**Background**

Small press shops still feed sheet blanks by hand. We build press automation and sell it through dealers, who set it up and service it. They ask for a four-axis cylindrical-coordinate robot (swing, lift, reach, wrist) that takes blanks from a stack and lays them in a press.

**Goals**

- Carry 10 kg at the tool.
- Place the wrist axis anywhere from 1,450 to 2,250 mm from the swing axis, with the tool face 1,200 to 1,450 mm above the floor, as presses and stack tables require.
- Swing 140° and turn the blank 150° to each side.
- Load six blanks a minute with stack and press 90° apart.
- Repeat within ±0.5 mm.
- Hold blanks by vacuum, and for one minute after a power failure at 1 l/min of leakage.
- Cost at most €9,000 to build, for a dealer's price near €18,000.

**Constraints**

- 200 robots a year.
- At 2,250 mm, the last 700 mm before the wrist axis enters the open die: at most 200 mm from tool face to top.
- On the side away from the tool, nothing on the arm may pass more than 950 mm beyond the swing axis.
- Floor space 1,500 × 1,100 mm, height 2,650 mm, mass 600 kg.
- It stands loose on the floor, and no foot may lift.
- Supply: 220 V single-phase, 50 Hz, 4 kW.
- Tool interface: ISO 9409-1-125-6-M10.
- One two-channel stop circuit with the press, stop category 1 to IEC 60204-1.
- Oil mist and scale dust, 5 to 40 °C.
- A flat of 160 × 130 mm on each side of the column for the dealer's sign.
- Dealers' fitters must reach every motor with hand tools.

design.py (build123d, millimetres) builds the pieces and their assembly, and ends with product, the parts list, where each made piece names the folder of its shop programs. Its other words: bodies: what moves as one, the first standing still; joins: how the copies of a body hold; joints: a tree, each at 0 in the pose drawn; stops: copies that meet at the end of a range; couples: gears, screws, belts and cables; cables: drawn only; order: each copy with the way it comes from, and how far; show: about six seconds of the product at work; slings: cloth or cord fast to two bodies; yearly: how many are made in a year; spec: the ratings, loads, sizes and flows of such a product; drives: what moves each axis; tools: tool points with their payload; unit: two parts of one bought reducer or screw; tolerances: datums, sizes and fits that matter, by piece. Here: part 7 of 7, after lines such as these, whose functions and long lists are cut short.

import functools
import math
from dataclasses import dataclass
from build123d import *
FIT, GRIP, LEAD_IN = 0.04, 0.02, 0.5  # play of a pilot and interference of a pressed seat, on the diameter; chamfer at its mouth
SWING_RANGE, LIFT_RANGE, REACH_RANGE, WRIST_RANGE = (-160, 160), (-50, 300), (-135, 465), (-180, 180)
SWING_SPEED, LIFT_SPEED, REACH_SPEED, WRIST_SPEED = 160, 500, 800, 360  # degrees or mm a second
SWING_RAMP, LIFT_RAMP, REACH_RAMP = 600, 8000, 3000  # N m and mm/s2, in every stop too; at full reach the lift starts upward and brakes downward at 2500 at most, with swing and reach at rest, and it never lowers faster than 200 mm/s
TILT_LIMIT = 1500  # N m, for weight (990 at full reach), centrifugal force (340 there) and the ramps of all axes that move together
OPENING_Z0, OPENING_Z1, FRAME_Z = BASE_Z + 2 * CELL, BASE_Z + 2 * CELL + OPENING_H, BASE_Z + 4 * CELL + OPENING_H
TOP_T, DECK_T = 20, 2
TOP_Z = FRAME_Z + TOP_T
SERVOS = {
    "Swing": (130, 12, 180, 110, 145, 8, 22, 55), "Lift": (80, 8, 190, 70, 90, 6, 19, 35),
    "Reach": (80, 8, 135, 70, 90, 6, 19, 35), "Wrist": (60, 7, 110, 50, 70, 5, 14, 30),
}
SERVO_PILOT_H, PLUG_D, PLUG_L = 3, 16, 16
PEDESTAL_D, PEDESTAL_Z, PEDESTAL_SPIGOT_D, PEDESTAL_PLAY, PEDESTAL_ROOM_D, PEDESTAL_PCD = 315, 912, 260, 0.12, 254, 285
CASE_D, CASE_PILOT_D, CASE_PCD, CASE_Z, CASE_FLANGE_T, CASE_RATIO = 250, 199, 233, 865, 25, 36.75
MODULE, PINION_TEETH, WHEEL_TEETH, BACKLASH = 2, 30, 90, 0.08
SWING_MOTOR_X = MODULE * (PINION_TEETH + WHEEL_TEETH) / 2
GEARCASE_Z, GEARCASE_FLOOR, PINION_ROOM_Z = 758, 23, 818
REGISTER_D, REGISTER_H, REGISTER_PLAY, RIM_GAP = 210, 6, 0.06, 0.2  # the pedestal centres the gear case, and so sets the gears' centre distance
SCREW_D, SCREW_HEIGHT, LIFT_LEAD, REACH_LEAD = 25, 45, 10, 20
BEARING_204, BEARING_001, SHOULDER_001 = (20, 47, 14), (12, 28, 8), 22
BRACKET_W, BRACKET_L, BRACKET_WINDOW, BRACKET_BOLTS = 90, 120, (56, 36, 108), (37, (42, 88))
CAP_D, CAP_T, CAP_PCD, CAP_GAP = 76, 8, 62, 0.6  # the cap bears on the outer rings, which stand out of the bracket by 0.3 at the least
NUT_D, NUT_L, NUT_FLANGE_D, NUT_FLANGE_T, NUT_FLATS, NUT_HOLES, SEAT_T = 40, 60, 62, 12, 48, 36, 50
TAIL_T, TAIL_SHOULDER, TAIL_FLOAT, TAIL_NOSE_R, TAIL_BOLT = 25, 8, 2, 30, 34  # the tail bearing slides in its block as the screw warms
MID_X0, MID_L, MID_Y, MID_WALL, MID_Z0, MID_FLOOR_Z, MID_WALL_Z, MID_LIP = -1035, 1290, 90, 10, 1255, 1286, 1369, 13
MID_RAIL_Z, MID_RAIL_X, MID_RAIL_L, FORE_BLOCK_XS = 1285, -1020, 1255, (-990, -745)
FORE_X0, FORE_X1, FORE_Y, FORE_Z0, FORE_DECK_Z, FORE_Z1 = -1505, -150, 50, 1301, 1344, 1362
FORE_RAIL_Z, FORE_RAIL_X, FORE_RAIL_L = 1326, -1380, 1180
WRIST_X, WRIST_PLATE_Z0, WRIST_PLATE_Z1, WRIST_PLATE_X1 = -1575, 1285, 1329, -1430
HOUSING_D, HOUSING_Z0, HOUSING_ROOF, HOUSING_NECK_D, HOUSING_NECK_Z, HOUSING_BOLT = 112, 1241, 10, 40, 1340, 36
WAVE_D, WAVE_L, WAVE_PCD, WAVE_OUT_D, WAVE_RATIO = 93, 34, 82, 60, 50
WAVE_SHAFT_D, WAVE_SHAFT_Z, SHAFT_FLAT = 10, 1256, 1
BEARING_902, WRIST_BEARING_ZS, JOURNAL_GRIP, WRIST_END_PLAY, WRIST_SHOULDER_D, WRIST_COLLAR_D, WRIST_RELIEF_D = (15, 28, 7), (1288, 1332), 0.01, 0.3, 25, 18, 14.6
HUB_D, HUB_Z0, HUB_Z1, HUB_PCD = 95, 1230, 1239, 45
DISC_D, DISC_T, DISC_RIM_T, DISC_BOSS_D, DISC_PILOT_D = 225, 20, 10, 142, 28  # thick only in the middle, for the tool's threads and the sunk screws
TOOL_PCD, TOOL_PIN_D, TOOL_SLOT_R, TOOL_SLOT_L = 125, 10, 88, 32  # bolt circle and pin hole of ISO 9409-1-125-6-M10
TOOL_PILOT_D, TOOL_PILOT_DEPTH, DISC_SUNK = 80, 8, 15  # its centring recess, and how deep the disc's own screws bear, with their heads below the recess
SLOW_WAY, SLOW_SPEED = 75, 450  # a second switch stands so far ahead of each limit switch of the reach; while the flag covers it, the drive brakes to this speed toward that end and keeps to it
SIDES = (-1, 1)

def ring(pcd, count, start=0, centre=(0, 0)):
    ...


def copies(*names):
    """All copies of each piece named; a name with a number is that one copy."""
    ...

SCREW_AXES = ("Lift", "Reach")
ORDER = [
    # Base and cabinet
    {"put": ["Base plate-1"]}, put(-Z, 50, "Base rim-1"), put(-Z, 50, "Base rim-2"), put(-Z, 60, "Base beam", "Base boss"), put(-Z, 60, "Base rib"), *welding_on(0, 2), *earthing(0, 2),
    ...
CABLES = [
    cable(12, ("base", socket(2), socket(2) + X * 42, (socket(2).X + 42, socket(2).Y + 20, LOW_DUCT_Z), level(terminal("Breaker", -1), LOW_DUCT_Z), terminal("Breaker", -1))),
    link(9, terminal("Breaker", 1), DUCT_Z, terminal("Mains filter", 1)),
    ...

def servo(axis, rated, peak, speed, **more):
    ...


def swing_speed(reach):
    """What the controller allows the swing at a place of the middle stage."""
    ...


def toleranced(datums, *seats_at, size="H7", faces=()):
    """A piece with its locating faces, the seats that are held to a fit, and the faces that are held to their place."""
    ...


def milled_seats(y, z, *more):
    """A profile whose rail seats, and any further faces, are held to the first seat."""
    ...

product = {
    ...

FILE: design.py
    "couples": [
        {"follows": "swing input", "drive": "swing", "ratio": CASE_RATIO, "between": ["Swing reducer input-1", "Swing reducer output-1"], "unit": True},
        {"follows": "swing rotor", "drive": "swing input", "ratio": -WHEEL_TEETH / PINION_TEETH, "between": ["Swing pinion-1", "Swing wheel-1"]},
        {"follows": "lift screw", "drive": "lift", "ratio": -360 / LIFT_LEAD, "between": ["Lift ball screw-1", "Lift ball nut-1"], "unit": True},
        {"follows": "reach screw", "drive": "reach", "ratio": -360 / REACH_LEAD, "between": ["Reach ball screw-1", "Reach ball nut-1"], "unit": True},
        {"follows": "front roller", "drive": "reach", "between": ["Front roller-1", "Fixed belt clamp-1"], "belt": "Doubling belt-1"},
        {"follows": "rear roller", "drive": "front roller", "between": ["Rear roller-1", "Front roller-1"], "belt": "Doubling belt-1"},
        {"follows": "forearm", "drive": "front roller", "between": ["Moving belt clamp-1", "Front roller-1"], "belt": "Doubling belt-1"},
        {"follows": "wrist input", "drive": "wrist", "ratio": -WAVE_RATIO, "between": ["Wrist reducer wave generator-1", "Wrist reducer output-1"], "unit": True},
        {"follows": "wrist rotor", "drive": "wrist input", "between": ["Motor pulley-1", "Wrist pulley-1"], "belt": "Wrist belt-1"},
    ],
    "slings": [*([copy, "column", "carriage"] for copy in copies("Upper bellows", "Lower bellows", "Upper rear bellows", "Lower rear bellows", "Lift chain")), *([copy, "carriage", "middle stage"] for copy in copies("Arm chain")), ["Hood chain-1", "middle stage", "forearm"]],
    # The reach is rated at the middle stage: the tip has half the force and twice the speed
    # Rated and peak are what motor and gearing give; the controller uses them within the limits for loose feet
    "drives": [servo("Swing", 630, 1800, SWING_SPEED, ramp_newton_metres=SWING_RAMP, tilt_newton_metres=TILT_LIMIT, speed_at_reach=[[r, swing_speed(r)] for r in (REACH_RANGE[0], 0, 150, 300, REACH_RANGE[1])]),
               servo("Lift", 1800, 5400, LIFT_SPEED, brake=True, ramp=LIFT_RAMP), servo("Reach", 675, 2000, REACH_SPEED, ramp=REACH_RAMP, slow_speed=SLOW_SPEED), servo("Wrist", 25, 56, WRIST_SPEED)],
    "tools": [{"on": "Tool disc-1", "at": [WRIST_X, 0, HUB_Z0 - DISC_T], "payload_kg": 10}],
    "tolerances": {
        "Pedestal": toleranced([(PEDESTAL_PCD / 2, 0, 0), ((REGISTER_D - REGISTER_PLAY) / 2, 0, -TOP_T - REGISTER_H / 2)], (CASE_PILOT_D / 2, 0, CASE_Z - TOP_Z - 10)),
        "Gear case": toleranced([(SWING_MOTOR_X, -75, FRAME_Z - GEARCASE_Z), (-REGISTER_D / 2, 0, FRAME_Z - GEARCASE_Z - REGISTER_H / 2)],
                                (0, 0, GEARCASE_FLOOR / 2), (SWING_MOTOR_X + SERVOS["Swing"][3] / 2, 0, SERVO_PILOT_H - 1)),
        **{f"{axis} bracket": toleranced([(0, SCREW_HEIGHT, BRACKET_L / 2), (0, -CAP_D / 2, CAP_GAP)], (BEARING_204[1] / 2, 0, BEARING_204[2]), (SERVOS[axis][3] / 2, 0, BRACKET_L - 2),
                                         faces=[(BEARING_204[1] / 2 - 3, 0, 2 * BEARING_204[2])]) for axis in SCREW_AXES},
        **{f"{axis} tail block": toleranced([(0, SCREW_HEIGHT, TAIL_T / 2), (0, SCREW_HEIGHT - 10, 0)], (BEARING_204[1] / 2, 0, TAIL_SHOULDER)) for axis in SCREW_AXES},
        "Lift nut seat": toleranced([(0, NUT_D / 2 + 5, 0)], (NUT_D / 2, 0, SEAT_T / 2)),
        "Reach dog": toleranced([(0, NUT_D / 2 + 5, 0)], (NUT_D / 2, 0, SEAT_T / 2)),
        "Wrist housing": toleranced([(0, HOUSING_NECK_D / 2 + 5, 0), ((HOUSING_NECK_D - FIT) / 2, 0, 20)], (WAVE_D / 2, 0, -2 * HOUSING_ROOF),
                                    *((BEARING_001[1] / 2, 0, z + 3 - WRIST_PLATE_Z0) for z in WRIST_BEARING_ZS)),
        "Wrist shaft": toleranced([(WRIST_COLLAR_D / 2 - 0.5, 0, WRIST_BEARING_ZS[0] - WAVE_SHAFT_Z)],
                                  *(((bearing[0] + JOURNAL_GRIP) / 2, 0, z + 3 - WAVE_SHAFT_Z) for bearing, z in zip((BEARING_902, BEARING_001), WRIST_BEARING_ZS)), size="js5"),
        "Tool disc": toleranced([(TOOL_PILOT_D / 2, 0, DISC_T), (DISC_PILOT_D / 2, 0, DISC_T - 2)], (TOOL_PILOT_D / 2, 0, TOOL_PILOT_DEPTH / 2),
                                *((x + TOOL_PIN_D / 2, y, DISC_T / 2) for x, y in ring(TOOL_PCD, 1, 30))),
        "Middle stage": milled_seats(MID_Y, MID_RAIL_Z - MID_Z0, *((100, s * (MID_Y - MID_WALL), FORE_RAIL_Z - MID_Z0) for s in SIDES)),
        "Forearm": milled_seats(FORE_Y, FORE_RAIL_Z - FORE_Z0),
        "together": [["Cheek", "Arm wall"]],
    },
    "cables": CABLES,
    "order": ORDER,
    "show": [
        {"move": {"reach": 250, "lift": 100}, "seconds": 0.8},
        {"move": {"lift": -40}, "seconds": 1.2},
        {"move": {"lift": 200, "reach": -100}, "seconds": 0.9},
        {"move": {"swing": 90, "wrist": -90, "lift": 280}, "seconds": 1.1},
        {"move": {"reach": 450}, "seconds": 1.1},
        {"move": {"lift": 200}, "seconds": 0.7},
        {"move": {"lift": 260}, "seconds": 0.5},
        {"move": {"reach": 0}, "seconds": 1},
        {"move": {"swing": 0, "wrist": 0, "lift": 0}, "seconds": 2.1},
    ],
    "spec": {"grams": 450000, "volts": 220, "watts": 4000},
}
